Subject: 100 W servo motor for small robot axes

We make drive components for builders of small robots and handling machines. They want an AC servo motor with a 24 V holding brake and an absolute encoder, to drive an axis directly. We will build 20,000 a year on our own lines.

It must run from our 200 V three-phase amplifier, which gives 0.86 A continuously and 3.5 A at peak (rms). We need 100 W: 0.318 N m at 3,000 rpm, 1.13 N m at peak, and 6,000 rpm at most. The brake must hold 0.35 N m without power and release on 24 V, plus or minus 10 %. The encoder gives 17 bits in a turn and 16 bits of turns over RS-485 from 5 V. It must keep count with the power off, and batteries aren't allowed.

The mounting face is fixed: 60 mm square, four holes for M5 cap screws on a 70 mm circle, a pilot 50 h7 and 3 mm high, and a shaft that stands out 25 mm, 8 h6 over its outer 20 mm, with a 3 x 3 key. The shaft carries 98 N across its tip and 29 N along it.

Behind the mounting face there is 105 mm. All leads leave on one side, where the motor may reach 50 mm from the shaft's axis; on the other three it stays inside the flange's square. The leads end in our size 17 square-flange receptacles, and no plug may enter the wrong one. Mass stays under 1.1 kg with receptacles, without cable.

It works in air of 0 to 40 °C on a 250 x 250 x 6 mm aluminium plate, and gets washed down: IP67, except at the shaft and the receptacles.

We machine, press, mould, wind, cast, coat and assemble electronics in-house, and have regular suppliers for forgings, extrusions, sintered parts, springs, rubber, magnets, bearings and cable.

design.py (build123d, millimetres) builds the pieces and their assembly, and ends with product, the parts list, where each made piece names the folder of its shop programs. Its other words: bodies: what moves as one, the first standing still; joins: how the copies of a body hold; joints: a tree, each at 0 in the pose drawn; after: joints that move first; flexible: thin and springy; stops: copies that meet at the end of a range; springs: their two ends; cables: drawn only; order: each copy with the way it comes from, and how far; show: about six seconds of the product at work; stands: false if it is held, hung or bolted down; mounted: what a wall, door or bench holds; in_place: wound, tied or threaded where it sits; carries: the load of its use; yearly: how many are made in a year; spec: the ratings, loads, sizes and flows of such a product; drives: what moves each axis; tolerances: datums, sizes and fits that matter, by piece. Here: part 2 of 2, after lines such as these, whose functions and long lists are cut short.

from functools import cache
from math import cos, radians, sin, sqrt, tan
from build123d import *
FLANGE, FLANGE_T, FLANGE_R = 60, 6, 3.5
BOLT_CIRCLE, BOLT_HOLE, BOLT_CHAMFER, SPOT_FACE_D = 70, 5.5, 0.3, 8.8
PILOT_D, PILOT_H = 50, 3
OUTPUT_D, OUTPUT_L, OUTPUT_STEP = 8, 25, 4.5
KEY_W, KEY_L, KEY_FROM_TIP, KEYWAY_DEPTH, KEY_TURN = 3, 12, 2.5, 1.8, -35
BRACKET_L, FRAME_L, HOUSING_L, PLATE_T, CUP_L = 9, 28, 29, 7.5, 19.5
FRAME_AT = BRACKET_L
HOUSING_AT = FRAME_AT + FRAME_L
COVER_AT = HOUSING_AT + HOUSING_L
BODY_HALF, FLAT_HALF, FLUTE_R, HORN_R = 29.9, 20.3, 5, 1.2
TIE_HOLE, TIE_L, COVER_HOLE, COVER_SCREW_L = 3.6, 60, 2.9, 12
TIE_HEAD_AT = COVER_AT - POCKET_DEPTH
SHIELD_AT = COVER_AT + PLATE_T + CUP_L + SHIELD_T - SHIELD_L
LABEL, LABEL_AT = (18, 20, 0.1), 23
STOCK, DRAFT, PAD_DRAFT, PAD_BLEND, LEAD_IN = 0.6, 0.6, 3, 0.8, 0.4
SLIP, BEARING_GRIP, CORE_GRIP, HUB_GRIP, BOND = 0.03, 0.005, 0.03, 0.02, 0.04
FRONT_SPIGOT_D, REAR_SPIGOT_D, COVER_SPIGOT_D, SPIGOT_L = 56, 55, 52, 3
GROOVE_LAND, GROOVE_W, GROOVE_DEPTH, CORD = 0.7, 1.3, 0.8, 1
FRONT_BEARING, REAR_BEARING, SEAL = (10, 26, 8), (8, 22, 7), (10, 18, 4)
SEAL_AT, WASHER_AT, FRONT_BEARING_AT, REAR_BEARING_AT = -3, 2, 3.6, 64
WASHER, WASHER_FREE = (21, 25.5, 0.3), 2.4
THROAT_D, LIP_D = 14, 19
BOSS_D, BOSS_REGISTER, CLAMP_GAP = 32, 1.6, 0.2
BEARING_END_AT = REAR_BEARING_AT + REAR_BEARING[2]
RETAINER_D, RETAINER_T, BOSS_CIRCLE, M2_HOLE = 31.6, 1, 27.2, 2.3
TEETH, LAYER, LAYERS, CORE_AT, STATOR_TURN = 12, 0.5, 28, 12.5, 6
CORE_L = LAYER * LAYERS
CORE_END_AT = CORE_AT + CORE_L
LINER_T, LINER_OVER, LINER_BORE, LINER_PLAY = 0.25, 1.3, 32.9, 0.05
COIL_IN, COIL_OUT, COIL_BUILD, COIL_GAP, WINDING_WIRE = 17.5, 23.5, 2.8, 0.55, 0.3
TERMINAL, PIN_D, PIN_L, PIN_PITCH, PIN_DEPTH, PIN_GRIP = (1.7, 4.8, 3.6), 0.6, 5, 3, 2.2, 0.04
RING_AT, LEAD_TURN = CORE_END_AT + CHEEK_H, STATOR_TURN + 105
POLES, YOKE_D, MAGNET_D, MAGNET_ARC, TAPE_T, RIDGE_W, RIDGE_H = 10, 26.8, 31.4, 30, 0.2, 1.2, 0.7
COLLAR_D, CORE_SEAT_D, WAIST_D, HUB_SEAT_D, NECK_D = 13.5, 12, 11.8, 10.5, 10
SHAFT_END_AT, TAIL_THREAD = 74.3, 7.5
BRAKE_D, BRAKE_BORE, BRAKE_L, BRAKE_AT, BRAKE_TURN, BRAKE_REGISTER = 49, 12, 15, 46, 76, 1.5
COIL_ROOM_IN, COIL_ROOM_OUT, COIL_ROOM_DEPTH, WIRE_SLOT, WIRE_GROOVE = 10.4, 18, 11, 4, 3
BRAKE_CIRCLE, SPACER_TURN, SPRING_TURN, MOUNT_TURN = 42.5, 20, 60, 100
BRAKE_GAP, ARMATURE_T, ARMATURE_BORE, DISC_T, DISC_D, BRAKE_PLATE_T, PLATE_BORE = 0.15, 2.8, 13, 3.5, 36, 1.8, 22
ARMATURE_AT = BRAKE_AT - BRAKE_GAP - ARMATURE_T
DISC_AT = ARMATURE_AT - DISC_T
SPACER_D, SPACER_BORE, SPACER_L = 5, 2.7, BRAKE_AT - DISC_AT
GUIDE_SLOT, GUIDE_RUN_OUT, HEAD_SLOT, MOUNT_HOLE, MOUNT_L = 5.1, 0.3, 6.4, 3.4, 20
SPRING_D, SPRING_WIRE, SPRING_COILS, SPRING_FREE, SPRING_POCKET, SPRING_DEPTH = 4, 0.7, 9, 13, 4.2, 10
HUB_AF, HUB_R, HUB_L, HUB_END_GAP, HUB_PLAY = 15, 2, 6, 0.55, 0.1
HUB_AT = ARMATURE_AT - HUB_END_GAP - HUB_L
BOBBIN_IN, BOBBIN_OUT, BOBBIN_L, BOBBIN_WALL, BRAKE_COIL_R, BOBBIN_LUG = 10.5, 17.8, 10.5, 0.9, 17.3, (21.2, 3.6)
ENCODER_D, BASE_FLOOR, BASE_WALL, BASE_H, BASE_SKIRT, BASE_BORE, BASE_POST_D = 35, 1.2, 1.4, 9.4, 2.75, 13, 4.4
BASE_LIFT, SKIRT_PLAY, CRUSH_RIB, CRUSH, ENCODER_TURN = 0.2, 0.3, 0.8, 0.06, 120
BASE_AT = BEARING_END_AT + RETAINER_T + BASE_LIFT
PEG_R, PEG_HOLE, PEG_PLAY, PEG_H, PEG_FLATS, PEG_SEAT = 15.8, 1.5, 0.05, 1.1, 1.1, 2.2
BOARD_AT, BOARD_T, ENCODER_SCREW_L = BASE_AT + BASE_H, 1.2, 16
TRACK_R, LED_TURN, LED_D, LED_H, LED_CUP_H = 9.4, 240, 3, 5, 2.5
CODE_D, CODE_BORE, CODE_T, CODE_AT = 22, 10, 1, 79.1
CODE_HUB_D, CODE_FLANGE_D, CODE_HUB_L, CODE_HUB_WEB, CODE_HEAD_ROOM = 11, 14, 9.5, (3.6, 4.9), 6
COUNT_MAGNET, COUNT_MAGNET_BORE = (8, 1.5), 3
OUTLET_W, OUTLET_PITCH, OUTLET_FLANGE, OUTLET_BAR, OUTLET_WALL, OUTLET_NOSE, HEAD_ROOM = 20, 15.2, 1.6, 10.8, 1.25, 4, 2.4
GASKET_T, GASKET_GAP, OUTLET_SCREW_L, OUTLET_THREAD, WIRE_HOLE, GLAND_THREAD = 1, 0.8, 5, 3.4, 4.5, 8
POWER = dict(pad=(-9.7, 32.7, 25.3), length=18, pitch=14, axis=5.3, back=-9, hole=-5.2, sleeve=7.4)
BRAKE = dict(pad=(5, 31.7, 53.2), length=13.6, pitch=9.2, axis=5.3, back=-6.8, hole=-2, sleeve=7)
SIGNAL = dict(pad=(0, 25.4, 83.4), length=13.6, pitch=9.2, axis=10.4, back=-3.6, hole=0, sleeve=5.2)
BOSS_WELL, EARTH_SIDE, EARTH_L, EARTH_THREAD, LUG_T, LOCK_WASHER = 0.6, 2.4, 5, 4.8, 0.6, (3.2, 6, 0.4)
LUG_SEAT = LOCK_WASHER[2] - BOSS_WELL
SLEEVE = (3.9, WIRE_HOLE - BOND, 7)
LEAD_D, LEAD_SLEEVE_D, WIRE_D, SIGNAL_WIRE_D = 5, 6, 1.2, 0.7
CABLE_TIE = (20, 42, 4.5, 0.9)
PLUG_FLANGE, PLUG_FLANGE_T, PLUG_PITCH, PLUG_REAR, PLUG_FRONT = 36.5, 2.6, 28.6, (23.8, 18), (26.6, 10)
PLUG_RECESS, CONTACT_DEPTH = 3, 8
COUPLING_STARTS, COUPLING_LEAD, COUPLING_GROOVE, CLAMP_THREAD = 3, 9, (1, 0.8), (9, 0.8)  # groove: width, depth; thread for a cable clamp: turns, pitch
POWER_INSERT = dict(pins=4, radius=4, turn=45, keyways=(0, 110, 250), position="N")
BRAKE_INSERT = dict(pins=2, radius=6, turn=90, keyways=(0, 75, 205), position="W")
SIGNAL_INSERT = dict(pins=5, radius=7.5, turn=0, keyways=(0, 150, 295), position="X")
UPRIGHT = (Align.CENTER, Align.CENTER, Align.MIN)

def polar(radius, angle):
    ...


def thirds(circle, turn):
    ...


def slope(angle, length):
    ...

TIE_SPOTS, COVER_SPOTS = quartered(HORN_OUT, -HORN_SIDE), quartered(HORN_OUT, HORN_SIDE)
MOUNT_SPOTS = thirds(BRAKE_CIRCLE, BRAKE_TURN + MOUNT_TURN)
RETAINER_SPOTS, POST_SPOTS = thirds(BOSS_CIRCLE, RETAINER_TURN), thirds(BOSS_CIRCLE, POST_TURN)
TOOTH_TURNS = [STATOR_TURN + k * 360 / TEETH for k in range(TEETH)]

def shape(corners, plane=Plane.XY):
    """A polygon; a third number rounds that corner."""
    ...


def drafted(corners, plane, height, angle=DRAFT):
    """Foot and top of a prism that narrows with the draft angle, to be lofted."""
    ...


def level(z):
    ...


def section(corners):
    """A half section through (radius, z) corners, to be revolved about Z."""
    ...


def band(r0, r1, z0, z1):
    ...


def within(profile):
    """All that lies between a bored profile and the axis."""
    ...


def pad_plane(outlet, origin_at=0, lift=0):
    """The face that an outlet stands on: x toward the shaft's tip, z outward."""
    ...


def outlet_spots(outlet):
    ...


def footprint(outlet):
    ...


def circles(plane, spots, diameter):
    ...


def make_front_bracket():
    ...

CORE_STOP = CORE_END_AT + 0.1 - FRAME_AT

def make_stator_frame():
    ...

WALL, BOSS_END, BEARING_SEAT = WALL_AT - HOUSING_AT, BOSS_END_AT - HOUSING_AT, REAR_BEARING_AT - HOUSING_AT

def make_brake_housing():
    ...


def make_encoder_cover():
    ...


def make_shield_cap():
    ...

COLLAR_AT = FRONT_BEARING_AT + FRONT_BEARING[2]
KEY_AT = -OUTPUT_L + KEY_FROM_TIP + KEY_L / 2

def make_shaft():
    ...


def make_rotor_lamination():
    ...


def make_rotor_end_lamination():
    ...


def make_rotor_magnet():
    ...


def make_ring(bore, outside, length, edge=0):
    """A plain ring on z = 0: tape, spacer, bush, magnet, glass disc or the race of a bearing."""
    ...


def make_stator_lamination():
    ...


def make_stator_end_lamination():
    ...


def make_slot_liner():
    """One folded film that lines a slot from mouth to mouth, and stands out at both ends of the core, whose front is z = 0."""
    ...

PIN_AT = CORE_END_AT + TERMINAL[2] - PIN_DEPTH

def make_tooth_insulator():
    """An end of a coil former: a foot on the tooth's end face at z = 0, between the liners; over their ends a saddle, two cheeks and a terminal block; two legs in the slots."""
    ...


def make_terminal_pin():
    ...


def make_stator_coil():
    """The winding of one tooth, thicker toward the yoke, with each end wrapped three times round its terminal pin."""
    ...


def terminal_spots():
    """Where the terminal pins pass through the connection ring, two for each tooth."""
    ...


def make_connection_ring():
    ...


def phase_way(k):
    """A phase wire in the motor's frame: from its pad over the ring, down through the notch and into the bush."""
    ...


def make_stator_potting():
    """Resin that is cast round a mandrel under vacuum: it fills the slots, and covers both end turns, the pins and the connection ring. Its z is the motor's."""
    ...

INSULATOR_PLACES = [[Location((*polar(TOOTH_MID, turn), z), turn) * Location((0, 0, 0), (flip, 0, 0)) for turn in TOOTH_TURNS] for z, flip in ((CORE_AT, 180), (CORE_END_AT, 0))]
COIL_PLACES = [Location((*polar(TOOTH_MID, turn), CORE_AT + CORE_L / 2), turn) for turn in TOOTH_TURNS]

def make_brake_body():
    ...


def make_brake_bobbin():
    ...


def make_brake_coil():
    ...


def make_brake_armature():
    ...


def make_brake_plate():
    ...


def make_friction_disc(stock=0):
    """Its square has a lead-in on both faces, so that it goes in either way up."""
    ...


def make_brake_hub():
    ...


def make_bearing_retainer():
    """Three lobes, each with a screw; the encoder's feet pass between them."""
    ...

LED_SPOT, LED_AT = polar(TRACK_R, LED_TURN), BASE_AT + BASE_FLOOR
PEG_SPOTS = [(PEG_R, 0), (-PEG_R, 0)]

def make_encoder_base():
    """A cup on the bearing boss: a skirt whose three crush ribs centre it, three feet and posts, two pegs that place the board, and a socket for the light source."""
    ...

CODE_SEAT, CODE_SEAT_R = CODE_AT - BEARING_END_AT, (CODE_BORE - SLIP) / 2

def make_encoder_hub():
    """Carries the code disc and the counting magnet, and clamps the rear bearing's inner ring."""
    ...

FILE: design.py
LED_PADS, LED_HOLE = [polar(14.2, LED_TURN + s * 4) for s in (1, -1)], 0.6
SOCKET_Y, SOCKET, PLUG_TONGUE, PLUG_HEAD = 13.2, (7, 4.25, 2.9), (6, 3, 2), (6, 2, 2.7)
MOUTH_Y, PLUG_GRIP = SOCKET_Y + 2.55, 0.04


def make_encoder_board():
    with BuildPart() as board:
        Cylinder(ENCODER_D / 2, BOARD_T, align=UPRIGHT)
        with Locations(*POST_SPOTS):
            Hole(M2_HOLE / 2)
        with Locations(*LED_PADS):
            Hole(LED_HOLE / 2)
        with Locations(*PEG_SPOTS):
            Hole(PEG_HOLE / 2)
    return board.part


def make_led():
    with BuildPart() as led:
        revolve(section([(0, 0), (LED_D / 2, 0), (LED_D / 2, LED_H, LED_D / 2 - 0.1), (0, LED_H)]), Axis.Z)
    return led.part


# ================================================================ Outlets

def outlet_room(outlet):
    """Corners of the hollow under an outlet block: a channel to the gland, and side bays where the block has side arms."""
    back, front, half = outlet["back"] + OUTLET_WALL, outlet["length"] / 2 - OUTLET_NOSE, OUTLET_BAR / 2 - OUTLET_WALL
    bay, reach = outlet["pitch"] / 2 - HEAD_ROOM - OUTLET_WALL, OUTLET_W / 2 - OUTLET_WALL - 0.3
    side = [(back, half, 0.6), *([(-bay, half, 0.4), (-bay, reach, 0.6), (bay, reach, 0.6), (bay, half, 0.4)] if back < -bay - 2 else []), (front, half, 0.6)]
    return [(x, -y, r) for x, y, r in side] + side[::-1]


def gland_seat(outlet):
    return outlet["length"] / 2


def outlet_blank(outlet):
    """A block that turns the wires toward the shaft: flange on z = 0, a flat seat for the gland on +X."""
    front, back, top = gland_seat(outlet) + 1, outlet["back"] + 0.1, outlet["axis"] + OUTLET_BAR / 2
    half, arm, reach = OUTLET_BAR / 2, outlet["pitch"] / 2 - HEAD_ROOM, OUTLET_W / 2 - 0.2
    side = [(back, half, 1), *([(-arm, half, 0.6), (-arm, reach, 1), (arm, reach, 1), (arm, half, 0.6)] if back < -arm - 2 else []), (front, half, 0.6)]
    with BuildPart() as block:
        loft(drafted([(x, -y, r) for x, y, r in side] + side[::-1], Plane.XY, top), ruled=True)
        fillet(block.edges().group_by(Axis.Z)[-1], 0.4)
        split(bisect_by=Plane.YZ.offset(gland_seat(outlet)), keep=Keep.BOTTOM)
        extrude(shape(footprint(outlet)), OUTLET_FLANGE)
        with BuildSketch():  # four feet take the screws' force, and leave the gasket squeezed by a fifth
            add(shape(footprint(outlet)))
            Rectangle(2 * OUTLET_W, OUTLET_BAR + 0.6, mode=Mode.SUBTRACT)
            Rectangle(2 * arm + 0.6, 2 * OUTLET_W, mode=Mode.SUBTRACT)
        extrude(amount=-GASKET_GAP)
        loft(drafted(outlet_room(outlet), Plane.XY, top - OUTLET_WALL), ruled=True, mode=Mode.SUBTRACT)
        with Locations(*outlet_spots(outlet)):
            Hole(M2_HOLE / 2)
    return block.part


def make_outlet(outlet):
    with BuildPart() as block:
        add(outlet_blank(outlet))
        nose = Plane((gland_seat(outlet), 0, outlet["axis"]), z_dir=(1, 0, 0))
        extrude(circles(nose, [(0, 0)], GLAND_THREAD), -OUTLET_NOSE - 0.2, mode=Mode.SUBTRACT)
    return block.part


def make_power_outlet():
    return make_outlet(POWER)


def make_brake_outlet():
    return make_outlet(BRAKE)


def make_encoder_outlet():
    return make_outlet(SIGNAL)


def make_gasket(outlet):
    """A cross that lies between the outlet's feet."""
    end, half, arm, reach = outlet["length"] / 2, OUTLET_BAR / 2, outlet["pitch"] / 2 - HEAD_ROOM, OUTLET_W / 2
    side = [(-end, half), (-arm, half), (-arm, reach), (arm, reach), (arm, half), (end, half)]
    with BuildPart() as gasket:
        extrude(shape([(x, -y, 0.6) for x, y in side] + [(x, y, 0.6) for x, y in side[::-1]]), GASKET_T)
        extrude(shape(outlet_room(outlet)), GASKET_T, mode=Mode.SUBTRACT)
    return gasket.part


GLAND_STUB, GLAND_NECK = 3.8, 9.6
GLANDS = {  # skin from the seat outward; then the grip's flutes: count, depth, width, from, to
    "domed": ([(4.8, 1.4), (5.9, 1.4), *((r, 1.8 + 0.7 * k + dz) for k in range(4) for r, dz in ((5.9, 0), (5.6, 0.2), (5.9, 0.4))), (5.8, 5.4), (4.8, 7.8), (3.4, 9.3)], (10, 1.5, 1, 5.2, 10)),
    "ribbed": ([(4.8, 0.2), (6.1, 0.2), (6.1, 6), (5.2, 7.4)], (28, 0.4, 0.6, 0, 8)),
    "ringed": ([(4.8, 0.6), (5.6, 0.6), (5.6, 1.2), (5.2, 1.3), (5.2, 2.2), (5.6, 2.3), (5.6, 3), (5.2, 3.1), (5.2, 5.2), (4.2, 6.4)], (6, 0.4, 1.5, 3.6, 7))}


def gland_length(kind):
    return GLANDS[kind][0][-1][1]


def make_gland(kind):
    """Cable gland M8 x 1 with its nut: seat on z = 0, thread toward -z."""
    skin, (count, depth, width, start, end) = GLANDS[kind]
    with BuildPart() as gland:
        revolve(section([(LEAD_D / 2, -GLAND_STUB), (GLAND_THREAD / 2, -GLAND_STUB), (GLAND_THREAD / 2, 0), (GLAND_NECK / 2, 0), *skin, (LEAD_D / 2, gland_length(kind))]), Axis.Z)
        with BuildSketch(level(start)):
            with PolarLocations(max(r for r, z in skin if z > start), count):
                Rectangle(2 * depth, width)
        extrude(amount=end - start, mode=Mode.SUBTRACT)
    return gland.part


# ================================================================ Standard parts

def make_cap_screw(d, length, knurls=0):
    """ISO 4762, with a plain or a knurled head."""
    head, key = {2: (3.8, 1.5), 2.5: (4.5, 2), 3: (5.5, 2.5)}[d]
    with BuildPart() as screw:
        revolve(within([(0.38 * d, -length), (d / 2, 0.12 * d - length), (d / 2, 0), (head / 2, 0), (head / 2, 0.9 * d), (head / 2 - 0.08 * d, d)]), Axis.Z)
        with BuildSketch(level(d)):
            RegularPolygon(key / 2, 6, major_radius=False)
        extrude(amount=-0.55 * d, mode=Mode.SUBTRACT)
        if knurls:
            with BuildSketch(level(0.15 * d)):
                with PolarLocations(head / 2, knurls):
                    Rectangle(0.2, 0.2, rotation=45)
            extrude(amount=d, mode=Mode.SUBTRACT)
    return screw.part


def make_pan_screw(d, length):
    """ISO 7045."""
    head, height = {2: (4, 1.6), 3: (5.6, 2.4)}[d]
    with BuildPart() as screw:
        revolve(within([(0.38 * d, -length), (d / 2, 0.12 * d - length), (d / 2, 0), (head / 2, 0), (head / 2, height, 0.55 * height), (0.1, height)]), Axis.Z)
        with BuildSketch(level(height)):
            Rectangle(d, d / 4)
            Rectangle(d / 4, d)
        extrude(amount=-0.6 * height, mode=Mode.SUBTRACT)
    return screw.part


def make_bearing(size, race, ball):
    """Inner and outer ring of a sealed deep-groove bearing; its balls and both seals count with the outer ring."""
    bore, outside, width = size
    track, shoulder = (bore + outside) / 4, bore + outside - race
    with BuildPart() as inner:
        add(make_ring(bore, race, width, 0.3))
        with Locations((0, 0, width / 2)):
            Torus(track, ball / 2 + 0.02, mode=Mode.SUBTRACT)
    with BuildPart() as outer:
        add(make_ring(shoulder, outside, width, 0.3))
        for z in (0.35, width - 0.95):
            revolve(band(race / 2 + 0.03, shoulder / 2 + 0.2, z, z + 0.6), Axis.Z)
        with Locations((0, 0, width / 2)):
            Torus(track, ball / 2)  # the balls and their cage as one ring
    return inner.part, outer.part


def make_o_ring(spigot_d):
    with BuildPart() as ring:
        Torus((spigot_d - CORD) / 2, CORD / 2)
    return ring.part


def make_lip_seal():
    """Closed back on z = 0; the lip's side faces the oil, which is outside the motor."""
    bore, outside, width = (size / 2 for size in SEAL)
    with BuildPart() as seal:
        revolve(section([(bore + 0.4, 0), (outside - 0.3, 0), (outside, 0.4), (outside, 2 * width), (outside - 1, 2 * width), (outside - 1, 1), (bore + 1.4, 1),
                         (bore + 1.4, 3.3), (bore + 0.5, 3.3), (bore - 0.1, 2.6), (bore + 0.6, 1.2)]), Axis.Z)
    return seal.part


def make_wave_washer():
    """Three waves, squeezed from their free height into the gap, and drawn 0.1 into each face that they press."""
    bore, outside, thickness = WASHER
    rise = FRONT_BEARING_AT - WASHER_AT + 0.2 - thickness
    def rim(diameter, z):
        return Edge.make_spline([Vector(*polar(diameter / 2, a), z + rise * (1 - cos(radians(3 * a))) / 2) for a in range(0, 360, 10)], periodic=True)
    rims = [rim(bore, 0), rim(outside, 0), rim(outside, thickness), rim(bore, thickness)]
    with BuildPart() as washer:
        add(Solid(Shell([Face.make_surface_from_curves(a, b) for a, b in zip(rims, rims[1:] + rims[:1])])).fix())
    return washer.part


def make_key():
    with BuildPart() as key:
        with BuildSketch():
            SlotOverall(KEY_L, KEY_W)
        extrude(amount=KEY_W)
        chamfer(key.edges().filter_by(Plane.XY), 0.2)
    return key.part


def make_socket():
    """To the sizes of JST SH, five ways, side entry: stands on z = 0, mouth on y = 0, facing +y."""
    with BuildPart() as socket:
        Box(*SOCKET, align=(Align.CENTER, Align.MAX, Align.MIN))
        with Locations((0, 0, SOCKET[2] / 2)):
            Box(*PLUG_TONGUE, align=(Align.CENTER, Align.MAX, Align.CENTER), mode=Mode.SUBTRACT)
    return socket.part


def make_plug():
    """Its crimp housing, round the middle of the socket's mouth."""
    with BuildPart() as plug:
        Box(PLUG_TONGUE[0] + PLUG_GRIP, *PLUG_TONGUE[1:], align=(Align.CENTER, Align.MAX, Align.CENTER))
        Box(*PLUG_HEAD, align=(Align.CENTER, Align.MIN, Align.CENTER))
    return plug.part


def make_earth_lug():
    with BuildPart() as lug:
        with BuildSketch():
            Circle(2.75)
            Rectangle(6, 2, align=(Align.MIN, Align.CENTER))
            Circle(1.6, mode=Mode.SUBTRACT)
        extrude(amount=LUG_T)
        with Locations((4.7, 0, 0)):
            Box(2.6, 2, 2, align=UPRIGHT)
    return lug.part


@cache
def receptacle_shell():
    """Flange on z = 0, coupling barrel with its three-start thread toward +z, the wires enter from -z."""
    (rear_d, rear_l), (front_d, front_l), (width, depth), (turns, pitch) = PLUG_REAR, PLUG_FRONT, COUPLING_GROOVE, CLAMP_THREAD
    rear, front, end = rear_d / 2, front_d / 2, PLUG_FLANGE_T + front_l
    fine = [(r, pitch * (k + part) - rear_l) for k in range(turns) for r, part in ((rear - 0.5, 0), (rear, 0.4), (rear, 0.6))]  # as rings
    start = PLUG_FLANGE_T + 0.8
    helix = Edge.make_helix(COUPLING_LEAD, 0.75 * COUPLING_LEAD, front, (0, 0, start))
    thread = Solid.sweep(band(front - depth, front + 0.5, start - width / 2, start + width / 2).face(), helix, is_frenet=True)
    run_out = thread.moved(Location((0, 0, 0.75 * COUPLING_LEAD), 270))
    with BuildPart() as shell:
        revolve(within([(rear - 2, PLUG_RECESS - rear_l), (rear - 2, -rear_l), *fine, (rear - 0.5, turns * pitch - rear_l), (rear, 0), (front, 0), (front, end), (front - 1.6, end), (front - 1.6, 1)]), Axis.Z)
        for groove_part in (thread, run_out):
            with PolarLocations(0, COUPLING_STARTS, 20):
                add(groove_part, mode=Mode.SUBTRACT)
        with BuildSketch():
            RectangleRounded(PLUG_FLANGE, PLUG_FLANGE, 3)
            Circle(rear, mode=Mode.SUBTRACT)
            with GridLocations(PLUG_PITCH, PLUG_PITCH, 2, 2):
                Circle(1.9, mode=Mode.SUBTRACT)
        extrude(amount=PLUG_FLANGE_T)
    return shell.part


def make_receptacle(insert):
    shell, bore = receptacle_shell(), PLUG_FRONT[0] / 2 - 1.6
    with BuildPart() as receptacle:
        add(shell)
        extrude(circles(level(1), pin_spots(insert), 1.6), 9)
        for turn in insert["keyways"]:  # for the mating plug's keys; the first is the wide one
            with Locations(Location((*polar(bore, turn), 3), turn)):
                Box(1.2, 1.6 if turn else 2.4, PLUG_FRONT[1], align=UPRIGHT, mode=Mode.SUBTRACT)
        extrude(circles(level(-PLUG_REAR[1]), pin_spots(insert), 2.6), PLUG_RECESS + CONTACT_DEPTH, mode=Mode.SUBTRACT)  # a cavity for each crimp contact
    return receptacle.part


def pin_spots(insert):
    return [polar(insert["radius"], insert["turn"] + k * 360 / insert["pins"]) for k in range(insert["pins"])]


def make_cable_tie():
    """Drawn as it lies round the three leads."""
    across, high, width, thickness = CABLE_TIE
    with BuildPart() as tie:
        with BuildSketch():
            RectangleRounded(across, high, 9)
            with Locations((across / 2 - 4, 2 - high / 2)):
                Rectangle(5, 5, rotation=45)
            RectangleRounded(across - 2 * thickness, high - 2 * thickness, 9 - thickness, mode=Mode.SUBTRACT)
        extrude(amount=width)
    return tie.part


def make_label():
    with BuildPart() as label:
        with BuildSketch():
            RectangleRounded(*LABEL[:2], 2)
        extrude(amount=LABEL[2])
    return label.part


# ================================================================ Places

MOTOR = Location((0, 0, FLANGE / 2), (0, -90, 0))


def at(z, spot=(0, 0), turn=0, flip=False):
    """A place in the motor's frame; flipped, the piece's +z points to the shaft's tip."""
    return MOTOR * Location((*spot, z), turn) * Location((0, 0, 0), (180 * flip, 0, 0))


def in_encoder(z, spot=(0, 0)):
    """A place in the encoder, whose socket is turned away from the outlet."""
    return at(z, turn=ENCODER_TURN) * Location(spot)


def on(outlet, x=0, y=0, z=0):
    """A place on an outlet's pad."""
    return MOTOR * pad_plane(outlet).location * Location((x, y, z))


def gland_place(outlet):
    return on(outlet, gland_seat(outlet), 0, GASKET_GAP + outlet["axis"]) * Location((0, 0, 0), (0, 90, 0))


def lying(centre, heading, rise, roll):
    """A receptacle's place where its lead leaves it."""
    x, y = polar(1, heading)
    return Plane(centre, x_dir=(-y, x, 0), z_dir=(x, y, slope(rise, 1))).location * Location((0, 0, 0), roll)


OUTLETS = POWER, BRAKE, SIGNAL
RING_MIDDLE = GROOVE_LAND + GROOVE_W / 2
MOUTH_AT = BOARD_AT + BOARD_T + SOCKET[2] / 2
LABEL_PLACE = MOTOR * Plane((slope(DRAFT, HOUSING_AT + STOCK - LABEL_AT) - BODY_HALF, 0, LABEL_AT), x_dir=(0, 1, 0), z_dir=(-1, 0, -slope(DRAFT, 1))).location
BRAKE_PLUG, SIGNAL_PLUG, POWER_PLUG = lying((-0.9, 54.5, 22), -12, -5, -16), lying((-32.6, 70.2, 39.4), 122, -31, -7), lying((2, 71.4, 55.4), 35, 23, 2)
TIE_PLACE = Plane((-39, 40.7, 37), x_dir=(0, 1, 0), z_dir=(1, 0, 0)).location

if __name__ == "__main__":
    stator_lamination, rotor_lamination, magnet = make_stator_lamination(), make_rotor_lamination(), make_rotor_magnet()
    liner, insulator, pin, coil = make_slot_liner(), make_tooth_insulator(), make_terminal_pin(), make_stator_coil()
    front_inner, front_outer = make_bearing(FRONT_BEARING, 14.8, 4.8)
    rear_inner, rear_outer = make_bearing(REAR_BEARING, 12.3, 4)
    spring = make_ring(SPRING_D - 2 * SPRING_WIRE, SPRING_D, SPRING_DEPTH + BRAKE_GAP)  # the room that the coil spring takes as fitted
    spacer = make_ring(SPACER_BORE, SPACER_D, SPACER_L)
    tie_screw, mount_screw, short_screw = make_cap_screw(3, TIE_L, 36), make_cap_screw(3, MOUNT_L), make_cap_screw(2.5, COVER_SCREW_L)
    pan_screw, board_screw = make_pan_screw(2, OUTLET_SCREW_L), make_pan_screw(2, ENCODER_SCREW_L)
    spacer_spots, spring_spots = thirds(BRAKE_CIRCLE, BRAKE_TURN + SPACER_TURN), thirds(BRAKE_CIRCLE, BRAKE_TURN + SPRING_TURN)
    lock_washer = make_ring(*LOCK_WASHER)  # drawn flat, without the teeth that bite through the paint
    small_gasket, gasket_sink = make_gasket(BRAKE), (GASKET_GAP - GASKET_T) / 2

    assembly = Compound(children=[
        at(0) * make_front_bracket(),  # Front bracket-1
        at(FRAME_AT) * make_stator_frame(),  # Stator frame-1
        at(HOUSING_AT) * make_brake_housing(),  # Brake housing-1
        at(COVER_AT) * make_encoder_cover(),  # Encoder cover-1
        at(SHIELD_AT) * make_shield_cap(),  # Shield cap-1
        *[at(TIE_HEAD_AT, spot) * tie_screw for spot in TIE_SPOTS],  # Tie screw, thread lock
        *[at(COVER_AT + PLATE_T, spot) * short_screw for spot in COVER_SPOTS],  # Cover screw, thread lock
        at(FRAME_AT + RING_MIDDLE) * make_o_ring(FRONT_SPIGOT_D),  # Front O-ring-1
        at(HOUSING_AT - RING_MIDDLE) * make_o_ring(REAR_SPIGOT_D),  # Rear O-ring-1
        at(COVER_AT + RING_MIDDLE) * make_o_ring(COVER_SPIGOT_D),  # Cover O-ring-1
        LABEL_PLACE * make_label(),  # Label-1
        at(SEAL_AT + SEAL[2], flip=True) * make_lip_seal(),  # Lip seal-1
        at(WASHER_AT - 0.1) * make_wave_washer(),  # Wave washer-1
        at(FRONT_BEARING_AT) * front_inner,  # Front bearing inner ring-1
        at(FRONT_BEARING_AT) * front_outer,  # Front bearing outer ring-1
        at(REAR_BEARING_AT) * rear_inner,  # Rear bearing inner ring-1
        at(REAR_BEARING_AT) * rear_outer,  # Rear bearing outer ring-1
        at(BEARING_END_AT) * make_bearing_retainer(),  # Bearing retainer-1
        *[at(BEARING_END_AT + RETAINER_T, spot) * pan_screw for spot in RETAINER_SPOTS],  # Retainer screw, thread lock
        *[at(CORE_AT + k * LAYER, turn=STATOR_TURN) * stator_lamination for k in range(LAYERS - 1)],  # Stator lamination
        at(CORE_END_AT - LAYER, turn=STATOR_TURN) * make_stator_end_lamination(),  # Stator end lamination-1
        *[at(CORE_AT, turn=turn) * liner for turn in TOOTH_TURNS],  # Slot liner
        *[MOTOR * place * insulator for end in INSULATOR_PLACES for place in end],  # Tooth insulator
        *[at(PIN_AT, spot) * pin for spot in terminal_spots()],  # Terminal pin
        *[MOTOR * place * coil for place in COIL_PLACES],  # Stator coil
        at(RING_AT) * make_connection_ring(),  # Connection ring-1
        at(0) * make_stator_potting(),  # Stator potting-1
        at(0, turn=KEY_TURN) * make_shaft(),  # Shaft-1
        at(KEY_AT, polar(OUTPUT_D / 2 - KEYWAY_DEPTH, KEY_TURN), KEY_TURN) * Location((0, 0, 0), (0, 90, 0)) * make_key(),  # Key-1
        *[at(CORE_AT + k * LAYER) * rotor_lamination for k in range(LAYERS - 1)],  # Rotor lamination
        at(CORE_END_AT - LAYER) * make_rotor_end_lamination(),  # Rotor end lamination-1
        *[at(CORE_AT, turn=k * 360 / POLES) * magnet for k in range(POLES)],  # Rotor magnet
        at(CORE_AT) * make_ring(MAGNET_D, MAGNET_D + 2 * TAPE_T, CORE_L),  # Rotor binding-1
        at(HUB_AT) * make_brake_hub(),  # Brake hub-1
        at(DISC_AT) * make_friction_disc(),  # Friction disc-1
        at(BRAKE_AT, turn=BRAKE_TURN) * make_brake_body(),  # Brake body-1
        at(BRAKE_AT + COIL_ROOM_DEPTH - BOBBIN_L, turn=BRAKE_TURN) * make_brake_bobbin(),  # Brake bobbin-1
        at(BRAKE_AT + COIL_ROOM_DEPTH - BOBBIN_L) * make_brake_coil(),  # Brake coil-1
        *[at(BRAKE_AT - BRAKE_GAP, spot) * spring for spot in spring_spots],  # Brake spring
        *[at(DISC_AT, spot) * spacer for spot in spacer_spots],  # Brake spacer
        at(ARMATURE_AT, turn=BRAKE_TURN) * make_brake_armature(),  # Brake armature-1
        at(DISC_AT - BRAKE_PLATE_T, turn=BRAKE_TURN) * make_brake_plate(),  # Brake plate-1
        *[at(DISC_AT - BRAKE_PLATE_T, spot, flip=True) * short_screw for spot in spacer_spots],  # Brake plate screw, thread lock
        *[at(BRAKE_AT, spot, flip=True) * mount_screw for spot in MOUNT_SPOTS],  # Brake screw, thread lock
        at(BASE_AT, turn=ENCODER_TURN) * make_encoder_base(),  # Encoder base-1
        in_encoder(LED_AT, LED_SPOT) * make_led(),  # Encoder LED-1
        at(BEARING_END_AT) * make_encoder_hub(),  # Encoder hub-1
        at(BEARING_END_AT + CODE_HUB_WEB[1]) * make_cap_screw(3, 8),  # Hub screw, thread lock-1
        at(CODE_AT) * make_ring(CODE_BORE, CODE_D, CODE_T),  # Code disc-1
        at(BEARING_END_AT + CODE_HUB_L - COUNT_MAGNET[1]) * make_ring(COUNT_MAGNET_BORE, *COUNT_MAGNET, 0.2),  # Counting magnet-1
        in_encoder(BOARD_AT) * make_encoder_board(),  # Encoder board-1
        in_encoder(BOARD_AT + BOARD_T, (0, MOUTH_Y)) * make_socket(),  # Encoder socket-1
        in_encoder(MOUTH_AT, (0, MOUTH_Y)) * make_plug(),  # Encoder plug-1
        *[at(BOARD_AT + BOARD_T, spot) * board_screw for spot in POST_SPOTS],  # Encoder screw, thread lock
        on(POWER, z=GASKET_GAP) * make_power_outlet(),  # Power outlet-1
        on(BRAKE, z=GASKET_GAP) * make_brake_outlet(),  # Brake outlet-1
        on(SIGNAL, z=GASKET_GAP) * make_encoder_outlet(),  # Encoder outlet-1
        on(POWER, z=gasket_sink) * make_gasket(POWER),  # Power gasket-1
        *[on(outlet, z=gasket_sink) * small_gasket for outlet in (BRAKE, SIGNAL)],  # Small gasket
        *[on(outlet, *spot, GASKET_GAP + OUTLET_FLANGE) * pan_screw for outlet in OUTLETS for spot in outlet_spots(outlet)],  # Outlet screw, thread lock
        *[on(outlet, outlet["hole"], 0, -outlet["sleeve"]) * make_ring(*SLEEVE) for outlet in OUTLETS],  # Wire bush
        gland_place(POWER) * make_gland("domed"),  # Power gland-1
        gland_place(BRAKE) * make_gland("ribbed"),  # Brake gland-1
        gland_place(SIGNAL) * make_gland("ringed"),  # Encoder gland-1
        on(POWER, 0, EARTH_SIDE, -BOSS_WELL) * lock_washer,  # Earth lock washer-1
        on(POWER, 0, EARTH_SIDE, LUG_SEAT) * Location((0, 0, 0), -90) * make_earth_lug(),  # Earth lug-1
        on(POWER, 0, EARTH_SIDE, LUG_SEAT + LUG_T) * make_pan_screw(3, EARTH_L),  # Earth screw-1
        POWER_PLUG * make_receptacle(POWER_INSERT),  # Power receptacle-1
        BRAKE_PLUG * make_receptacle(BRAKE_INSERT),  # Brake receptacle-1
        SIGNAL_PLUG * make_receptacle(SIGNAL_INSERT),  # Encoder receptacle-1
        TIE_PLACE * make_cable_tie(),  # Cable tie-1
    ])


# ================================================================ Wiring

def point(place, x=0, y=0, z=0):
    return (place * Location((x, y, z))).position


def cable(d, finish, *points):
    """A cable through points of the fixed body; at each it heads from the one before to the one after."""
    points = [Vector(p) for p in points]
    ways = [((b - p).normalized() + (p - a).normalized()).normalized() for a, p, b in zip(points[:1] + points, points, points[1:] + points[-1:]) if a != p != b]
    ways = [(points[1] - points[0]).normalized(), *ways, (points[-1] - points[-2]).normalized()]
    return {"d": d, "finish": finish, "through": [["stator", [round(v, 2) for v in p], [round(v, 3) for v in way]] for p, way in zip(points, ways)]}


def into_gland(outlet, side, rise=0):
    """From the wire hole's mouth, round the bend inside the block, to the end of the lead's jacket."""
    height = GASKET_GAP + outlet["axis"] + rise
    bend = min(4, gland_seat(outlet) - GLAND_STUB - outlet["hole"] + 0.5)
    return [*(point(on(outlet), outlet["hole"] + bend * (1 - cos(radians(a))), side, height - bend * (1 - sin(radians(a)))) for a in (0, 45, 90)),
            point(on(outlet), gland_seat(outlet) + 1, side, height)]


def service_loop(side):
    """From the board's plug, two thirds of the way round the cup and into the bush: with this slack the cover lifts 50 mm, and fingers reach the plug."""
    bend, start = 2.3, MOUTH_Y + PLUG_HEAD[1]
    top = MOUTH_AT + 2 * bend
    return [*(point(in_encoder(MOUTH_AT + bend * (1 - cos(radians(a))), (-side, start + bend * sin(radians(a))))) for a in (0, 15, 60, 120, 180)), point(in_encoder(top, (-side, 13))),
            *(point(at(top, polar(11 + side, turn))) for turn in (270, 320, 10, 55)), point(at(top - 1.5, (BUNCH * side + 0.8, 13))),
            *(point(on(SIGNAL), SIGNAL["hole"] + dx, -BUNCH * side, depth) for dx, depth in ((-1, -8.2), (0, -SIGNAL["sleeve"])))]


def from_gland(outlet, kind):
    return point(gland_place(outlet), z=1), point(gland_place(outlet), z=gland_length(kind))


def strand(spot, *points):
    """One wire of a lead, beside the others."""
    return [Vector(p) + Vector(0, *spot).normalized() for p in points]


def into_plug(place, spot):
    floor = PLUG_RECESS - PLUG_REAR[1]
    return point(place, spot[0] * 0.7, spot[1] * 0.7, floor - 5), point(place, *spot, floor), point(place, *spot, floor + CONTACT_DEPTH)


PHASES = ("red plastic", "white plastic", "blue plastic")
SIGNAL_WIRES, BUNCH = list(zip((-2, -1, 0, 1, 2), ("red plastic", "black plastic", "brown plastic", "blue plastic", "green plastic"))), 0.75
POWER_END, BRAKE_END, SIGNAL_END = (-48, 50, 23), (-44.5, 44.8, 20), (-46, 48, 42)
POWER_TAIL, BRAKE_TAIL = [(-79, 49, 48.5), (-91, 50.5, 37), (-85, 50.5, 25.5), (-68, 50, 22.5), POWER_END], [(-86, 41, 20), (-66, 43, 18), (-59, 43.4, 18.4), BRAKE_END]

# Supplies, all from the amplifier, which is left out and has the fuses and the overload trip:
#   motor: 200 V three-phase, 0.86 A rated, 3.5 A peak; power lead 4 x 0.35 mm2 ETFE (U red, V white, W blue, earth green) to the connection ring and the earth screw
#   brake: 24 V, 0.27 A, through the amplifier's brake relay and surge absorber; brake lead 2 x 0.35 mm2 (yellow) to the coil
#   encoder: 5 V, 0.1 A, and RS-485 data; encoder lead, two screened pairs, plugged into the board, which feeds the LED (red to its anode, black to its cathode)
#   screen: its drain wire (green) runs from the receptacle's fifth pin to the plug's fifth way, and through the board's plated screw hole to the housing
#   stop circuit: the amplifier's safe torque off cuts the phases, and its relay drops the brake
# Each lead runs unbroken from the motor to its receptacle; its wires are drawn only where they leave the jacket
CABLES = [
    *[cable(WIRE_D, finish, *(point(MOTOR, *spot) for spot in phase_way(k)), *into_gland(POWER, (k - 1) * (WIRE_D + 0.1), 0.7)) for k, finish in enumerate(PHASES)],
    cable(WIRE_D, "green plastic", point(on(POWER), 0, EARTH_SIDE - 6, LUG_SEAT + 1), point(on(POWER), 1.2, -3.2, 3.4), point(on(POWER), 4, -0.8, 4.8), point(on(POWER), gland_seat(POWER) + 1, 0, 5.1)),
    *[cable(WIRE_D, "yellow plastic", point(on(BRAKE), BRAKE["hole"] - 0.3, side, -15.7), point(on(BRAKE), BRAKE["hole"], side, -5), *into_gland(BRAKE, side)) for side in (-0.65, 0.65)],
    *[cable(SIGNAL_WIRE_D, finish, *service_loop(side), *into_gland(SIGNAL, -BUNCH * side)) for side, finish in SIGNAL_WIRES],
    *[cable(0.5, finish, *(point(in_encoder(z, spot)) for z, spot in ((LED_AT + 0.6, polar(TRACK_R + LED_D / 2, LED_TURN + 2 * s)), (LED_AT + 0.8, polar(12.6, LED_TURN + 2 * s)), (LED_AT + 3.2, pad), (BOARD_AT, pad))))
      for s, pad, finish in zip((1, -1), LED_PADS, ("black plastic", "red plastic"))],
    cable(LEAD_D, "#454545 rubber", *from_gland(POWER, "domed"), (-4.2, 38.4, 24.6), (-5.5, 36.5, 36), (-11, 37, 46), (-21, 39.5, 52), (-37, 41, 53.5), (-60, 44, 53), *POWER_TAIL),
    cable(LEAD_D, "#454545 rubber", *from_gland(BRAKE, "ribbed"), (-31, 36.5, 35.5), (-25.5, 35.5, 42), (-32, 34.6, 48.3), (-45, 34.5, 48.8), (-66, 35.5, 48.8), (-85, 37, 46), (-95, 38, 33), *BRAKE_TAIL),
    cable(LEAD_D, "#454545 rubber", *from_gland(SIGNAL, "ringed"), (-65, 39.5, 31), (-61.5, 45.5, 34), (-55, 47.5, 39), SIGNAL_END),
    # Sleeves over the folded leads; the brake lead's has a second one shrunk over its end
    cable(LEAD_SLEEVE_D, "#3c3c3c rubber", *POWER_TAIL), cable(LEAD_SLEEVE_D - 0.4, "#3c3c3c rubber", *BRAKE_TAIL[1:3]), cable(LEAD_SLEEVE_D, "#555555 rubber", *BRAKE_TAIL[2:]),
    *[cable(WIRE_D, finish, *strand(spot, POWER_END, (-37, 48, 27), (-25, 48, 34), (-19, 53.5, 39)), *into_plug(POWER_PLUG, spot))
      for spot, finish in zip(pin_spots(POWER_INSERT), (*PHASES, "green plastic"))],
    *[cable(WIRE_D, "yellow plastic", *strand(spot, BRAKE_END, (-33, 49, 22), (-27, 54.5, 23.5)), *into_plug(BRAKE_PLUG, spot)) for spot in pin_spots(BRAKE_INSERT)],
    *[cable(SIGNAL_WIRE_D, finish, *strand(spot, SIGNAL_END, (-37, 46.5, 46), (-28, 44, 50), (-22, 46, 53.5)), *into_plug(SIGNAL_PLUG, spot))
      for spot, (side, finish) in zip(pin_spots(SIGNAL_INSERT), SIGNAL_WIRES)],
]


# ================================================================ Product

def many(name, count, first=1):
    return [f"{name}-{k}" for k in range(first, first + count)]


def put(copies, way=None, travel=30):
    step = {"put": [copies] if isinstance(copies, str) else copies}
    return {**step, "from": [round(v, 4) for v in Vector(way)], "travel": travel} if way else step


def made(folder, material, finish):
    return {"folder": folder, "material": material, "finish": finish}


def gland(name):
    return {"bought": f"cable gland M8 x 1 for 5 mm cable, IP67, with sealing ring and {name} nut", "material": "PA6", "finish": "black plastic", "grams": 1.2,
            "threads": [{"male": True, "d": GLAND_THREAD, "pitch": 1, "from": [0, 0, 0], "to": [0, 0, -GLAND_STUB]}]}


def receptacle(insert):
    return {"bought": f"circular plastic connector, shell 17, square flange receptacle, {insert['pins']}-way insert with crimp pins, key position {insert['position']}, 600 V 13 A",
            "material": "PA6-GF30", "finish": "black plastic", "grams": 18}


def both_faces(x, thickness, within):
    """A ground or faced thickness in the brake's gap."""
    return {"datums": [[x, 0, 0]], "features": [{"at": [x, 0, thickness], "place": within}]}


FRONT, REAR, LEADS = (1, 0, 0), (-1, 0, 0), (0, 1, 0)
AXIS = [0, 0, FLANGE / 2]
STATOR_LAYERS, ROTOR_LAYERS = ([*many(f"{core} lamination", LAYERS - 1), f"{core} end lamination-1"] for core in ("Stator", "Rotor"))
COILS, PINS, MAGNETS = many("Stator coil", TEETH), many("Terminal pin", 2 * TEETH), many("Rotor magnet", POLES)
FRONT_INSULATORS, REAR_INSULATORS = many("Tooth insulator", TEETH), many("Tooth insulator", TEETH, TEETH + 1)
outward = lambda turn: (0, sin(radians(turn)), cos(radians(turn)))

product = {
    "name": "AC servo motor, 100 W, with holding brake and absolute encoder",
    "yearly": 20000,
    "pieces": {
        "Front bracket": made("front_bracket", "aluminium A380", "aluminium"),
        "Stator frame": made("stator_frame", "aluminium A380", "black paint"),
        "Brake housing": made("brake_housing", "aluminium A380", "aluminium"),
        "Encoder cover": made("encoder_cover", "aluminium A380", "black paint"),
        "Shield cap": made("shield_cap", "steel DC01", "black paint"),
        "Shaft": made("shaft", "steel C45", "steel"),
        "Stator lamination": made("stator_lamination", "electrical steel M400-50A", "steel"),
        "Rotor lamination": made("rotor_lamination", "electrical steel M400-50A", "steel"),
        "Stator end lamination": made("stator_end_lamination", "electrical steel M400-50A", "steel"),
        "Rotor end lamination": made("rotor_end_lamination", "electrical steel M400-50A", "steel"),
        "Tooth insulator": made("tooth_insulator", "PPS-GF40", "#e6dcc0 plastic"),
        "Connection ring": made("connection_ring", "FR4", "green plastic"),
        "Brake body": made("brake_body", "sintered steel", "steel"),  # a soft magnetic iron powder
        "Brake bobbin": made("brake_bobbin", "PBT-GF30 V0", "#e6dcc0 plastic"),
        "Brake spring": made("brake_spring", "spring steel", "steel"),
        "Brake spacer": made("brake_spacer", "free-cutting steel 11SMnPb30", "steel"),
        "Brake armature": made("brake_armature", "steel DC01", "zinc steel"),
        "Brake plate": made("brake_plate", "steel DC01", "zinc steel"),
        "Friction disc": made("friction_disc", "bakelite", "#5a4630 plastic"),  # a phenolic lining with friction fillers, static friction 0.35 or more
        "Brake hub": made("brake_hub", "sintered steel", "steel"),
        "Bearing retainer": made("bearing_retainer", "spring steel", "blackened steel"),
        "Encoder base": made("encoder_base", "PPS-GF40", "black plastic"),
        "Encoder hub": made("encoder_hub", "aluminium 6061-T6", "aluminium"),
        "Encoder board": made("encoder_board", "FR4", "green plastic"),
        "Power outlet": made("power_outlet", "PBT-GF30 V0", "black plastic"),
        "Brake outlet": made("brake_outlet", "PBT-GF30 V0", "black plastic"),
        "Encoder outlet": made("encoder_outlet", "PBT-GF30 V0", "black plastic"),
        "Power gasket": made("power_gasket", "rubber NBR", "black rubber"),
        "Small gasket": made("small_gasket", "rubber NBR", "black rubber"),
        "Stator coil": {"bought": f"enamelled copper winding wire {WINDING_WIRE} mm, class F, 110 turns, 1.4 ohm", "material": "copper", "finish": "copper", "grams": 3.6},
        "Slot liner": {"bought": f"slot insulation film, aramid paper on polyester, {LINER_T} thick, class F, 10 kV", "material": "PET", "finish": "white plastic", "grams": 0.1},
        "Terminal pin": {"bought": f"tinned brass terminal pin {PIN_D} x {PIN_L}, 4 A", "material": "brass C260", "finish": "zinc steel", "grams": 0.012},
        "Stator potting": {"bought": "filled epoxy potting resin, class F, V0, 18 kV/mm", "material": "bakelite", "finish": "black plastic", "grams": 20},
        "Brake coil": {"bought": "enamelled copper winding wire 0.17 mm, 1240 turns, 24 V 6.5 W, for the 0.45 N m brake", "material": "copper", "finish": "copper", "grams": 23},
        "Rotor magnet": {"bought": "NdFeB N42SH arc magnet, R15.7 x R13.4 x 14, 30 degrees, nickel plated", "material": "steel", "finish": "chrome", "grams": 1.8},
        "Rotor binding": {"bought": "resin-impregnated glass banding tape 14 x 0.2", "material": "glass", "finish": "#c9c39a plastic", "grams": 0.5},
        "Front bearing inner ring": {"bought": "BEARING 6000"},
        "Front bearing outer ring": {"bought": "BEARING 6000"},
        "Rear bearing inner ring": {"bought": "BEARING 608"},
        "Rear bearing outer ring": {"bought": "BEARING 608"},
        "Wave washer": {"bought": f"bearing preload wave spring washer 21 x 25.5 x 0.3, {WASHER_FREE} high when free, 33 N as fitted", "material": "spring steel", "finish": "blackened steel", "grams": 0.4, "flexible": True},
        "Lip seal": {"bought": "rotary shaft lip seal 10 x 18 x 4, FKM", "material": "rubber FKM", "finish": "black rubber", "grams": 1.5},
        "Front O-ring": {"bought": f"ORING {FRONT_SPIGOT_D - 2 * CORD}x{CORD}"},
        "Rear O-ring": {"bought": f"ORING {REAR_SPIGOT_D - 2 * CORD}x{CORD}"},
        "Cover O-ring": {"bought": f"ORING {COVER_SPIGOT_D - 2 * CORD}x{CORD}"},
        "Key": {"bought": "parallel key DIN 6885 A 3 x 3 x 12", "material": "steel C45", "finish": "blackened steel", "grams": 0.8},
        "Code disc": {"bought": "absolute encoder code disc, chrome on glass, 22 x 10 x 1, 17 bit", "material": "glass", "finish": "clear", "grams": 0.8},
        "Counting magnet": {"bought": "NdFeB N35SH ring magnet 8 x 3 x 1.5, magnetised across its diameter", "material": "steel", "finish": "chrome", "grams": 0.5},
        "Encoder socket": {"bought": "board socket, SH type, 1 mm pitch, 5 ways, side entry, 1 A, for use up to 105 C", "material": "PA6", "finish": "#e6dcc0 plastic", "grams": 0.1},
        "Encoder plug": {"bought": "keyed plug, SH type, 1 mm pitch, 5 ways, with crimp contacts, 1 A, for use up to 105 C", "material": "PA6", "finish": "white plastic", "grams": 0.05},
        "Encoder LED": {"bought": "collimated infrared LED 850 nm, 3 mm, 1.5 V 20 mA, for use up to 105 C", "material": "PC", "finish": "clear", "grams": 0.1},
        "Tie screw, thread lock": {"bought": f"ISO4762 M3x{TIE_L}", "finish": "blackened steel"},
        "Cover screw, thread lock": {"bought": f"ISO4762 M2.5x{COVER_SCREW_L}", "finish": "blackened steel"},
        "Brake plate screw, thread lock": {"bought": f"ISO4762 M2.5x{COVER_SCREW_L}", "finish": "blackened steel"},
        "Brake screw, thread lock": {"bought": f"ISO4762 M3x{MOUNT_L}", "finish": "blackened steel"},
        "Hub screw, thread lock": {"bought": "ISO4762 M3x8", "finish": "blackened steel"},
        "Retainer screw, thread lock": {"bought": f"ISO7045 M2x{OUTLET_SCREW_L}"},
        "Encoder screw, thread lock": {"bought": f"ISO7045 M2x{ENCODER_SCREW_L}"},
        "Outlet screw, thread lock": {"bought": f"ISO7045 M2x{OUTLET_SCREW_L}", "finish": "steel"},
        "Earth screw": {"bought": f"ISO7045 M3x{EARTH_L}"},
        "Earth lock washer": {"bought": "serrated lock washer DIN 6798 A 3.2", "material": "spring steel", "finish": "zinc steel", "grams": 0.06},
        "Earth lug": {"bought": "crimp ring terminal M3 for 0.35 mm2, tinned", "material": "copper", "finish": "zinc steel", "grams": 0.18},
        "Wire bush": {"bought": "insulating grommet sleeve, silicone, 3.9 x 4.5 x 7", "material": "silicone", "finish": "white rubber", "grams": 0.03},
        "Power gland": gland("domed"), "Brake gland": gland("ribbed"), "Encoder gland": gland("ringed"),
        "Power receptacle": receptacle(POWER_INSERT), "Brake receptacle": receptacle(BRAKE_INSERT), "Encoder receptacle": receptacle(SIGNAL_INSERT),
        "Cable tie": {"bought": "cable tie 4.5 x 150, nylon", "material": "PA6", "finish": "black plastic", "grams": 0.6, "flexible": True},
        "Label": {"bought": "blank self-adhesive polyester label 20 x 18", "material": "PET", "finish": "white plastic", "grams": 0.05},
    },
    "bodies": {
        "stator": ["Front bracket-1"],
        # The friction disc turns with the hub, but also floats along it when the brake is open
        "rotor": ["Shaft-1", "Key-1", *ROTOR_LAYERS, *MAGNETS, "Rotor binding-1", "Brake hub-1", "Friction disc-1", "Front bearing inner ring-1", "Rear bearing inner ring-1",
                  "Encoder hub-1", "Hub screw, thread lock-1", "Code disc-1", "Counting magnet-1"],
        "armature": ["Brake armature-1"],
    },
    "joins": [
        *[[layer, after, "press"] for pack in (STATOR_LAYERS, ROTOR_LAYERS) for layer, after in zip(pack, pack[1:])],  # the interlocks
        *[[layer, "Stator frame-1", "glue"] for layer in STATOR_LAYERS],
        *[[layer, "Shaft-1", "press"] for layer in ROTOR_LAYERS],
        *[[magnet, ROTOR_LAYERS[LAYERS // 2], "glue"] for magnet in MAGNETS],  # each is bonded along the whole stack
        *[["Rotor binding-1", magnet, "glue"] for magnet in MAGNETS],
        *[join for k, pin in enumerate(PINS) for join in ([pin, REAR_INSULATORS[k // 2], "press"], [COILS[k // 2], pin, "solder"], [pin, "Connection ring-1", "solder"])],
        ["Stator potting-1", "Stator frame-1", "glue"], ["Stator potting-1", "Connection ring-1", "glue"],
        ["Key-1", "Shaft-1", "press"], ["Brake hub-1", "Shaft-1", "press"],
        ["Front bearing inner ring-1", "Shaft-1", "press"], ["Rear bearing inner ring-1", "Shaft-1", "press"],
        ["Lip seal-1", "Front bracket-1", "press"], ["Brake bobbin-1", "Brake body-1", "glue"],
        ["Code disc-1", "Encoder hub-1", "glue"], ["Counting magnet-1", "Encoder hub-1", "glue"], ["Encoder LED-1", "Encoder base-1", "glue"],
        ["Encoder socket-1", "Encoder board-1", "solder"], ["Encoder plug-1", "Encoder socket-1", "press"],  # the plug holds by its friction lock
        ["Shield cap-1", "Encoder cover-1", "glue"], ["Label-1", "Stator frame-1", "glue"],
        ["Wire bush-1", "Stator frame-1", "glue"], ["Wire bush-2", "Brake housing-1", "glue"], ["Wire bush-3", "Encoder cover-1", "glue"],
    ],
    "joints": [
        {"name": "shaft", "type": "hinge", "on": "stator", "moves": "rotor", "at": AXIS, "axis": FRONT, "after": {"brake": BRAKE_GAP}},
        # The coil pulls the armature open and the springs shut it; it is no axis, so it has no drive
        {"name": "brake", "type": "slide", "on": "stator", "moves": "armature", "at": list(point(at(ARMATURE_AT))), "axis": REAR, "range": [0, BRAKE_GAP]},
    ],
    "stops": [{"joint": "brake", "at": 0, "between": ["Brake armature-1", "Friction disc-1"]}, {"joint": "brake", "at": BRAKE_GAP, "between": ["Brake armature-1", "Brake body-1"]}],
    "springs": [{"copy": f"Brake spring-{k + 1}", "from": ["stator", list(point(at(BRAKE_AT + SPRING_DEPTH, spot)))], "to": ["armature", list(point(at(BRAKE_AT - BRAKE_GAP, spot)))]}
                for k, spot in enumerate(thirds(BRAKE_CIRCLE, BRAKE_TURN + SPRING_TURN))],
    "drives": [{"joint": "shaft", "by": [STATOR_LAYERS[LAYERS // 2], MAGNETS[0]], "rated": 0.318, "peak": 1.13, "speed": 36000, "brake": True}],
    "cables": CABLES,
    "order": [
        # Both cores leave their dies as interlocked packs
        *[{"group": name, "steps": [put(pack[0]), *[put(layer, REAR, 10) for layer in pack[1:]]]} for name, pack in (("stator core", STATOR_LAYERS), ("rotor core", ROTOR_LAYERS))],
        {"group": "stator", "steps": [
            put("@stator core"), put(many("Slot liner", TEETH), REAR, 20), put(FRONT_INSULATORS, FRONT, 15), put(REAR_INSULATORS, REAR, 15), put(PINS, REAR, 10),
            {"put": COILS, "in_place": "wound"}, put("Connection ring-1", REAR, 10), put("Stator frame-1", REAR, 40), put("Wire bush-1", LEADS, 12), {"put": ["Stator potting-1"], "in_place": "poured"}]},
        {"group": "rotor", "steps": [
            put("Shaft-1"), put("@rotor core", REAR, 65),
            *[put(magnet, outward(k * 360 / POLES), 15) for k, magnet in enumerate(MAGNETS)], {"put": ["Rotor binding-1"], "in_place": "wound"},
            put("Brake hub-1", REAR, 40), put(["Front bearing inner ring-1", "Front bearing outer ring-1"], FRONT, 40)]},
        {"group": "winding", "steps": [put("Brake bobbin-1"), {"put": ["Brake coil-1"], "in_place": "wound"}]},
        # The brake is screwed shut on a square mandrel, which centres and clocks the disc
        {"group": "brake", "steps": [
            put("Brake body-1"), put("@winding", FRONT, 15), put(many("Brake spring", 3), FRONT, 15), put(many("Brake spacer", 3), FRONT, 10),
            put("Brake armature-1", FRONT, 10), put("Friction disc-1", FRONT, 10), put("Brake plate-1", FRONT, 10), put(many("Brake plate screw, thread lock", 3), FRONT, 15)]},
        # The brake's wires are threaded through the bush first, and drawn out as they slide in along the body's groove
        {"group": "housing", "steps": [
            put("Brake housing-1"), put("Rear O-ring-1", FRONT, 10), put("Cover O-ring-1", REAR, 10), put("Wire bush-2", LEADS, 12), put("@brake", FRONT, 35), put(many("Brake screw, thread lock", 3), FRONT, 35),
            put(["Rear bearing inner ring-1", "Rear bearing outer ring-1"], REAR, 15), put("Bearing retainer-1", REAR, 10), put(many("Retainer screw, thread lock", 3), REAR, 10)]},
        # With 24 V on the brake its disc floats. The rear bearing, backed on its inner ring, guides the shaft before the hub meets the disc, in plain view
        {"group": "rear end", "steps": [put("@housing"), put("@rotor", FRONT, 45)]},
        # The disc's track is centred on the hub's bore to 0.005 under a microscope, before the glue is cured
        {"group": "code wheel", "steps": [put("Encoder hub-1"), put("Code disc-1", REAR, 10)]},
        {"group": "board", "steps": [put("Encoder board-1"), put("Encoder socket-1", REAR, 5)]},
        {"group": "cover", "steps": [put("Encoder cover-1"), put("Shield cap-1", REAR, 25), put("Wire bush-3", LEADS, 12)]},
        put("Front bracket-1"), put("Front O-ring-1", REAR, 10), put("Wave washer-1", REAR, 15),
        put("@stator", REAR, 15), put("@rear end", REAR, 70), put(many("Tie screw, thread lock", 4), REAR, 70),
        put("Lip seal-1", FRONT, 30),  # back first, over a sleeve that covers the keyway
        put("Encoder base-1", REAR, 10), put("Encoder LED-1", REAR, 12), put("@code wheel", REAR, 15), put("Hub screw, thread lock-1", REAR, 20), put("Counting magnet-1", REAR, 10),
        put("@board", REAR, 10), put(many("Encoder screw, thread lock", 3), REAR, 20), put("Encoder plug-1", outward(90 + ENCODER_TURN), 6),
        put("@cover", REAR, 25), put(many("Cover screw, thread lock", 4), REAR, 30),
        put("Earth lock washer-1", LEADS, 10), put("Earth lug-1", LEADS, 10), put("Earth screw-1", LEADS, 10), put(["Power gasket-1", *many("Small gasket", 2)], LEADS, 10),
        *[step for name in ("Power", "Brake", "Encoder") for step in (
            {"group": f"{name} outlet", "steps": [put(f"{name} outlet-1"), put(f"{name} gland-1", FRONT, 10)]}, put(f"@{name} outlet", LEADS, 20))],
        put(many("Outlet screw, thread lock", 12), LEADS, 20), put("Key-1", outward(KEY_TURN), 10), put("Label-1", (0, 0, -1), 5),
        {"put": ["Cable tie-1"], "in_place": "tied"}, put("Brake receptacle-1", LEADS, 40), put("Encoder receptacle-1", (-0.5, 0.7, 0.5), 40), put("Power receptacle-1", (0.6, 0.5, 0.6), 40),
    ],
    "show": [
        {"move": {"brake": BRAKE_GAP}, "seconds": 0.4},
        {"move": {"shaft": 90}, "seconds": 0.7}, {"move": {"shaft": 180}, "seconds": 0.7}, {"move": {"shaft": -180}, "seconds": 1.2},
        {"move": {"shaft": 1080}, "seconds": 2.6},
        {"move": {"brake": 0}, "seconds": 0.4},
    ],
    "stands": False,
    "mounted": ["Front bracket-1"],
    "tolerances": {
        "Shaft": {"general": "ISO 2768-mK", "datums": [[FRONT_BEARING[0] / 2, 0, FRONT_BEARING_AT + 4], [FRONT_BEARING[0] / 2 + 0.8, 0, COLLAR_AT]], "features": [
            {"at": [-OUTPUT_D / 2, 0, KEY_AT], "size": "h6", "position": 0.02, "ra": 0.8},
            {"at": [FRONT_BEARING[0] / 2, 0, FRONT_BEARING_AT + 4], "size": "js5", "ra": 0.4},
            {"at": [REAR_BEARING[0] / 2, 0, REAR_BEARING_AT + 3], "size": "js5", "position": 0.01, "ra": 0.4},
            {"at": [HUB_SEAT_D / 2, 0, HUB_AT + HUB_L / 2], "size": "js5"},
            {"at": [REAR_BEARING[0] / 2, 0, SHAFT_END_AT - 1.5], "size": "js5", "position": 0.01, "ra": 0.4},
            {"at": [REAR_BEARING[0] / 2 + 0.5, 0, REAR_BEARING_AT], "place": 0.05}, {"at": [HUB_SEAT_D / 2 + 0.3, 0, HUB_AT], "place": 0.05}]},
        "Brake hub": {"features": [{"at": [HUB_SEAT_D / 2, 0, HUB_L / 2], "size": "JS6"}]},
        "Front bracket": {"datums": [[FLANGE / 2 - 2, 0, 0], [PILOT_D / 2, 0, -PILOT_H / 2]], "features": [
            {"at": [PILOT_D / 2, 0, -PILOT_H / 2], "size": "h7", "ra": 1.6},
            {"at": [FRONT_BEARING[1] / 2, 0, FRONT_BEARING_AT + 4], "size": "H7", "position": 0.04, "ra": 0.8},
            {"at": [(FRONT_SPIGOT_D - SLIP) / 2, 0, BRACKET_L + GROOVE_LAND / 2], "size": "js7", "position": 0.04, "ra": 1.6},
            {"at": [FLANGE / 2 - 1, 0, BRACKET_L], "place": 0.05}, {"at": [WASHER[0] / 2 + 1, 0, WASHER_AT], "place": 0.05}]},
        "Stator frame": {"datums": [[BODY_HALF - 1, 0, 0], [FRONT_SPIGOT_D / 2, 0, CORE_STOP / 2]], "features": [
            {"at": [FRONT_SPIGOT_D / 2, 0, CORE_STOP / 2], "size": "H7", "ra": 1.6},
            {"at": [REAR_SPIGOT_D / 2, 0, FRAME_L - SPIGOT_L], "size": "H7", "position": 0.02, "ra": 1.6},
            {"at": [BODY_HALF - 1, 0, FRAME_L], "place": 0.05}]},
        "Brake housing": {"datums": [[BODY_HALF - 1, 0, 0], [(REAR_SPIGOT_D - SLIP) / 2, 0, -GROOVE_LAND / 2]], "features": [
            {"at": [(REAR_SPIGOT_D - SLIP) / 2, 0, -GROOVE_LAND / 2], "size": "js7", "ra": 1.6},
            {"at": [REAR_BEARING[1] / 2, 0, BEARING_SEAT + 3], "size": "H6", "position": 0.03, "ra": 0.8},
            {"at": [BOSS_D / 2, 0, BOSS_END - 1], "size": "h7", "position": 0.03},
            {"at": [(COVER_SPIGOT_D - SLIP) / 2, 0, HOUSING_L + GROOVE_LAND / 2], "size": "js7", "ra": 1.6},
            {"at": [LIP_D / 2 + 0.7, 0, BEARING_SEAT], "place": 0.02}, {"at": [BOSS_CIRCLE / 2, 0, BOSS_END], "place": 0.02}, {"at": [BOSS_D / 2, 0, WALL], "place": 0.05}]},
        "Encoder cover": {"datums": [[BODY_HALF - 1.5, 0, 0]], "features": [{"at": [COVER_SPIGOT_D / 2, 0, SPIGOT_L / 2], "size": "H8", "ra": 1.6}]},
        "Brake spacer": both_faces((SPACER_D + SPACER_BORE) / 4, SPACER_L, 0.01),
        "Brake armature": both_faces(DISC_D / 2 - 3, ARMATURE_T, 0.01),
        "Friction disc": both_faces(DISC_D / 2 - 3, DISC_T, 0.02),
        "Encoder hub": {"datums": [[CODE_HUB_D / 2 - 0.5, 0, 0], [REAR_BEARING[0] / 2, 0, CODE_HUB_WEB[0] / 2]], "features": [
            {"at": [REAR_BEARING[0] / 2, 0, CODE_HUB_WEB[0] / 2], "size": "H6", "ra": 0.8},
            {"at": [CODE_SEAT_R, 0, CODE_SEAT + CODE_T / 2], "size": "js6", "position": 0.02},
            {"at": [CODE_FLANGE_D / 2 - 1, 0, CODE_SEAT], "place": 0.02}]},
    },
    "carries": [{"on": ["Shaft-1"], "newtons": 98}],
    # ip: the housing's rating, without the shaft's passage and the receptacles
    "spec": {"grams": 975, "volts": 200, "watts": 100, "ip": 67, "rpm": 6000, "celsius": [0, 40],
             "mates": [["Front bracket-1", f"PCD {BOLT_CIRCLE}"]],
             "loads": [{"on": "Shaft-1", "newtons": 29, "way": REAR, "at": list(point(at(-OUTPUT_L)))}, {"joint": "shaft", "newton_metres": 1.13}]},
}
